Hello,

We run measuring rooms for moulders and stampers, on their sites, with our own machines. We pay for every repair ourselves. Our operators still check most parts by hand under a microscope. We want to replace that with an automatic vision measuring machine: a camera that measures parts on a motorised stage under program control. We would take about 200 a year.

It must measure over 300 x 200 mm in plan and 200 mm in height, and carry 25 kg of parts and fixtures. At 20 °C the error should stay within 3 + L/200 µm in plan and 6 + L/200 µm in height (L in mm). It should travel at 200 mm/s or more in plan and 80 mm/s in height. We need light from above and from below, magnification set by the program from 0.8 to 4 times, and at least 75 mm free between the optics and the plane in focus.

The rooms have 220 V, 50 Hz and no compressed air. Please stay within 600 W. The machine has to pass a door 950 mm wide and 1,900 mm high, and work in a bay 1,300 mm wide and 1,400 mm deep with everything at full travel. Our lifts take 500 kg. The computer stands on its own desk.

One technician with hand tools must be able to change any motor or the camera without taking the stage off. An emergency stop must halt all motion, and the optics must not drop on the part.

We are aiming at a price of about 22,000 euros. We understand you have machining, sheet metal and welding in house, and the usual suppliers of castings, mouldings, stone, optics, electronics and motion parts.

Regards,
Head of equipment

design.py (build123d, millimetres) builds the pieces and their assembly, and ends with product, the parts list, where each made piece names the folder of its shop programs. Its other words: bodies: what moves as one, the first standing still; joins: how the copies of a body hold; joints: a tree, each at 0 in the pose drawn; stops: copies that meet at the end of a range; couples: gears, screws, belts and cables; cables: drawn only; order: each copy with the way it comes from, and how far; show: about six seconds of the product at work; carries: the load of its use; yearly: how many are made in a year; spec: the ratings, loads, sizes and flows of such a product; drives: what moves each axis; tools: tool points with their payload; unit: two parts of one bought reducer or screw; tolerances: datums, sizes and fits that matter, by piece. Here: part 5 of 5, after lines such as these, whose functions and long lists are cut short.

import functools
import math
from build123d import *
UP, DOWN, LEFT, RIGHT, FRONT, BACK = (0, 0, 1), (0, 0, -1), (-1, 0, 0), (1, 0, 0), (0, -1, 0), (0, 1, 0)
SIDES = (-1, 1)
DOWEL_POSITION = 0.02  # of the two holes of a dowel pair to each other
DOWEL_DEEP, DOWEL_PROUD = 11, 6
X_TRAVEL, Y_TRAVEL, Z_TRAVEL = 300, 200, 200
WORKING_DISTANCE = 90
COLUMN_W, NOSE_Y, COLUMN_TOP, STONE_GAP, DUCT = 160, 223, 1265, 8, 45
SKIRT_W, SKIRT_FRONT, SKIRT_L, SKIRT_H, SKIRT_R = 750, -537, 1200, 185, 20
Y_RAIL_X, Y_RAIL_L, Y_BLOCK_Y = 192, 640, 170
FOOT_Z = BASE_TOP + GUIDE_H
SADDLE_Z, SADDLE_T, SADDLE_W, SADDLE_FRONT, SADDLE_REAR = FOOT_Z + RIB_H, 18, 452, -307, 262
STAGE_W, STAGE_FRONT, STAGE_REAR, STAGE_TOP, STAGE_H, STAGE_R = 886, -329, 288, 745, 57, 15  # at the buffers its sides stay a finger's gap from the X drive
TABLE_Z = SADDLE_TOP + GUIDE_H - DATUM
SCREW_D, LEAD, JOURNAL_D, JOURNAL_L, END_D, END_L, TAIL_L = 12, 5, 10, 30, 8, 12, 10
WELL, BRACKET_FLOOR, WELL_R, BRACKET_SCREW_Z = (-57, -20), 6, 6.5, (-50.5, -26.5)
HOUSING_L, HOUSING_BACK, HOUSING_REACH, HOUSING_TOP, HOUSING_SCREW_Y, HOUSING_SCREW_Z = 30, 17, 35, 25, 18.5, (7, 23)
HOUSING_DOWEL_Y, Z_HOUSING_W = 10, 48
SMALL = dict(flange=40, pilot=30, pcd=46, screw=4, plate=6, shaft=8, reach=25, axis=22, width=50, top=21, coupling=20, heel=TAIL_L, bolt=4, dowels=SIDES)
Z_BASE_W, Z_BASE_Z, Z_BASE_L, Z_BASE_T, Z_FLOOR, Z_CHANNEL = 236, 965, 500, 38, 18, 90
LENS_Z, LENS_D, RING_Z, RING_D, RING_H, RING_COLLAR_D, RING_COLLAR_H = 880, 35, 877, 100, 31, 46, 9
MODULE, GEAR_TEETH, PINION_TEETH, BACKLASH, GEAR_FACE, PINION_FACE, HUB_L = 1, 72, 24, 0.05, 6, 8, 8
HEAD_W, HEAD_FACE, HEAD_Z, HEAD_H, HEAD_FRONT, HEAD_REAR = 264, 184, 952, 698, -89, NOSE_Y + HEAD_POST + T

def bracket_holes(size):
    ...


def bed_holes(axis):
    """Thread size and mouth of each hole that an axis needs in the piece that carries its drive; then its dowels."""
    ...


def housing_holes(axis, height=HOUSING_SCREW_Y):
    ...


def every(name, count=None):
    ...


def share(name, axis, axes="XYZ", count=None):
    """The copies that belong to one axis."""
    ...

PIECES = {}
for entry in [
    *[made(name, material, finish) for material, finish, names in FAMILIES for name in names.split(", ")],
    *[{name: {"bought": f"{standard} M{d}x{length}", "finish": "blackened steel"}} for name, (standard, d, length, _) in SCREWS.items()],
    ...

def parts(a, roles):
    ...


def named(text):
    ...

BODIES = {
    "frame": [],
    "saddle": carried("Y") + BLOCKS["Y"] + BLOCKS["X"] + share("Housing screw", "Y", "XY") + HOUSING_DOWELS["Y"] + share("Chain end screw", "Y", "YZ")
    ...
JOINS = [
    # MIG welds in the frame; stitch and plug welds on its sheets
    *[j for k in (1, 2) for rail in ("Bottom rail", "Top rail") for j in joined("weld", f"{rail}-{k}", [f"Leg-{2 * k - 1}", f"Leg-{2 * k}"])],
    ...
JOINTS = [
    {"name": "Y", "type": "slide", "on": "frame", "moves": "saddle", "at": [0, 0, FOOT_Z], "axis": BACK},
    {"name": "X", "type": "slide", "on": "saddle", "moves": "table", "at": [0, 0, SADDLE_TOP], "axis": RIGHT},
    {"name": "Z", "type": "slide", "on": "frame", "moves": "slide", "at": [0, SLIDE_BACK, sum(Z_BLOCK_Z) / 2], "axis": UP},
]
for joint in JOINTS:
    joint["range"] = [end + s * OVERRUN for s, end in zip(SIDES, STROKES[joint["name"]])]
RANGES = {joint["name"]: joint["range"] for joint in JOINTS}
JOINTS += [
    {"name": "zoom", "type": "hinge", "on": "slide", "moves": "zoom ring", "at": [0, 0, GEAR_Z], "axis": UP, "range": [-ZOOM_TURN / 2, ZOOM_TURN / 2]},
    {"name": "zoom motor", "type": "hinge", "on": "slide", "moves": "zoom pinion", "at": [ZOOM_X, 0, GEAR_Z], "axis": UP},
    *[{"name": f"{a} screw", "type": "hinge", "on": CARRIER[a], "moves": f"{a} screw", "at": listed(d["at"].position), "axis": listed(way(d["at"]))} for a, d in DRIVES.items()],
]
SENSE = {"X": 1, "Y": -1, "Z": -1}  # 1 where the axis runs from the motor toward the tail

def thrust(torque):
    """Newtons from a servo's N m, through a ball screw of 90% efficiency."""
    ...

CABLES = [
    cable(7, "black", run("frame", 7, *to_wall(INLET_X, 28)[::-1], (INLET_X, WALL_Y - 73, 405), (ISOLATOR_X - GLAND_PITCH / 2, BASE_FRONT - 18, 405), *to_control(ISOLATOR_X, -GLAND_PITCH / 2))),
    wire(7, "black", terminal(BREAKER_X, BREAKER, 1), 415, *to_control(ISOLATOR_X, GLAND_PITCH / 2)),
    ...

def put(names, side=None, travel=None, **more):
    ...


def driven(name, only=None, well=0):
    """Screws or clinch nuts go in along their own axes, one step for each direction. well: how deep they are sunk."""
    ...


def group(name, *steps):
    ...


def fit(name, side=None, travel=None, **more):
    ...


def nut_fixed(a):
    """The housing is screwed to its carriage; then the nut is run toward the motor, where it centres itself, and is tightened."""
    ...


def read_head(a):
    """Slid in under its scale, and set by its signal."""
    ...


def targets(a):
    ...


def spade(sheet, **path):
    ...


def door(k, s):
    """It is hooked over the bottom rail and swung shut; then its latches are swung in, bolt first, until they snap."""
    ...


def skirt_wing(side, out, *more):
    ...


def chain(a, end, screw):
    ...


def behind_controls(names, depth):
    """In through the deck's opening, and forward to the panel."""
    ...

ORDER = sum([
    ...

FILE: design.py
    group("slide", put("Z slide"), put(every("Lens clamp", 2), FRONT, 20), driven("Clamp root screw"), put(every("Sleeve post", 4) + every("Chain post", 2), FRONT, 15),
          targets("Z"), put("Zoom sensor", DOWN, 20), driven("Zoom sensor screw")),
    fit("slide", FRONT, 60), driven("Z block screw"), nut_fixed("Z"), read_head("Z"), chain("Z", "moving", "Chain end screw"),
    group("lens", put("Zoom lens, Zoom ring"), put("Zoom gear", DOWN, 150), driven("Gear set screw"), put("Zoom flag", DOWN, 15), driven("Zoom flag screw"), put("Camera", UP, 15)),
    fit("lens", FRONT, 60), put(every("Clamp cap", 2), FRONT, 30), driven("Clamp screw"),
    group("zoom motor", put("Zoom plate"), put("Zoom stepper, Zoom stepper rotor", UP, 30), driven("Stepper screw"), put("Zoom pinion", DOWN, 30), driven("Pinion set screw")),
    fit("zoom motor", RIGHT, 70), driven("Zoom plate screw"),
    group("sleeve", put("Sleeve"), put("Sleeve floor", DOWN, 80), put("Grommet", DOWN, 10)), fit("sleeve", path=[[0, 0, -130], [0, -260, 0]]), driven("Sleeve screw"),
    put("Ring light", DOWN, 50), driven("Ring set screw"),
    # Covers
    group("lid", put("Cladding lid"), driven("Cladding nut"), spade("Cladding lid-1")), fit("lid", BACK, 40), driven("Lid screw"), driven("Cladding screw"),
    group("hood", put("Hood slope"), put("Hood side left", LEFT, 30), put("Hood side right", RIGHT, 30), driven("Hood nut"), spade("Hood side right-1", path=[[-20, 0, 0], [0, 0, -100]])), fit("hood", UP, 400), driven("Hood screw"),
    group("shroud", put("Shroud front"), put("Shroud top", BACK, 30), spade("Shroud top-1"), put("Shroud bottom", BACK, 30), put("Shroud liner", UP, 30),
          put("Shroud facet left", LEFT, 60), put("Shroud facet right", RIGHT, 60),
          put("Shroud side-1", LEFT, 20), put("Shroud side-2", RIGHT, 20)), fit("shroud", FRONT, 420), driven("Shroud screw"),
    group("skirt", put("Skirt deck"), skirt_wing("left", LEFT, spade("Skirt side left-1")), skirt_wing("right", RIGHT),
          put("Isolator plate, Isolator knob", FRONT, 30), put("Start bezel, Start cap", FRONT, 30), put("Stop guard", FRONT, 10), put("Stop body, Stop mushroom", FRONT, 60),
          behind_controls("Isolator box", 60), behind_controls(every("Panel nut", 3), 100), behind_controls("Isolator contacts, Start contacts, Stop contacts", 100),
          group("isolator lid", put("Isolator lid"), put(every("Cable gland", 2), BACK, 15)), behind_controls(["@isolator lid"], 20), driven("Isolator lid screw")),
    fit("skirt", FRONT, 1230), *[put(share("Skirt screw", s, SIDES), path=[[0, 0, -110], [0, 60, 0], [s * 100, 0, 0]]) for s in SIDES],
    put("Skirt back", BACK, 210), driven("Skirt back screw"),
    *[put(f"Door guard-{k + 1}", (s, 0, 0), 60) for k, s in enumerate(SIDES)], driven("Guard screw"), door(1, -1), door(2, 1),
], [])

# The holes for each pair of dowels, in the coordinates of their pieces
DOWEL_PAIRS = {
    "Motor bracket": [Vector(x, BRACKET_FLOOR / 2 - SMALL["axis"], z) for x, z in bracket_holes(SMALL)[1]],
    "Saddle": [p - (0, 0, SADDLE_Z + DOWEL_PROUD) for p in bed_holes("X")[1]],
    "Z base": [p - (0, NOSE_Y - DOWEL_PROUD, Z_BASE_Z) for p in bed_holes("Z")[1]],
    "Nut housing": [Vector(HOUSING_REACH - DOWEL_PROUD, HOUSING_DOWEL_Y, z) for z in HOUSING_SCREW_Z],
    "Table": [p - (0, -DOWEL_PROUD, TABLE_Z) for p in housing_holes("X", HOUSING_DOWEL_Y)],
    "Saddle foot": [p - (Y_RAIL_X - DOWEL_PROUD, 0, FOOT_Z) for p in housing_holes("Y", HOUSING_DOWEL_Y)],
}

product = {
    "name": "Automatic vision measuring machine",
    "yearly": 200,
    "pieces": PIECES,
    "bodies": BODIES,
    "joins": JOINS,
    "joints": JOINTS,
    "stops": [{"joint": a, "at": end, "between": parts(a, "nut far" if s == SENSE[a] else "nut near")} for a in "XYZ" for s, end in zip(SIDES, RANGES[a])],
    "couples": [
        *[{"follows": f"{a} screw", "drive": a, "ratio": -SENSE[a] * 360 / LEAD, "between": parts(a, "screw nut"), "unit": True} for a in "XYZ"],
        {"follows": "zoom motor", "drive": "zoom", "ratio": -GEAR_TEETH / PINION_TEETH, "between": named("Zoom pinion, Zoom gear")},
    ],
    "drives": [
        {"joint": "Y", "by": parts("Y", "motor rotor"), "rated": thrust(0.64), "peak": thrust(1.91), "speed": 250},
        {"joint": "X", "by": parts("X", "motor rotor"), "rated": thrust(0.32), "peak": thrust(0.95), "speed": 250},
        {"joint": "Z", "by": parts("Z", "motor rotor"), "rated": thrust(0.32), "peak": thrust(0.95), "speed": 100, "brake": True},
        {"joint": "zoom", "by": named("Zoom stepper, Zoom stepper rotor"), "rated": 0.12, "peak": 0.17, "speed": 120},
    ],
    "tools": [{"on": "Stage glass-1", "at": [0, 0, STAGE_TOP], "payload_kg": 25}, {"on": "Zoom lens-1", "at": [0, 0, LENS_Z - WORKING_DISTANCE], "payload_kg": 0}],
    "cables": CABLES,
    "tolerances": {name: {"general": "ISO 2768-mK", "features": [{"at": [round(v, 2) for v in p], "position": DOWEL_POSITION} for p in pair]} for name, pair in DOWEL_PAIRS.items()},
    "carries": [{"on": ["Stage glass-1"], "newtons": 250}],
    "order": ORDER,
    "show": [
        {"move": {"Y": -Y_TRAVEL / 2, "Z": 120}, "seconds": 1.2},
        {"move": {"X": -140, "Y": 80, "Z": -20}, "seconds": 1.4},
        {"light": True, "seconds": 0.3},
        {"move": {"zoom": 110, "Z": -40}, "seconds": 0.9},
        {"move": {"X": 140, "Y": -60}, "seconds": 1.3},
        {"move": {"X": 0, "Y": 0, "Z": 0, "zoom": 0}, "seconds": 1},
    ],
    "spec": {"size": [STAGE_W, SKIRT_L, HEAD_Z + HEAD_H], "grams": 415000, "volts": 220, "watts": 600},  # size over the covers, without knobs and screw heads
}
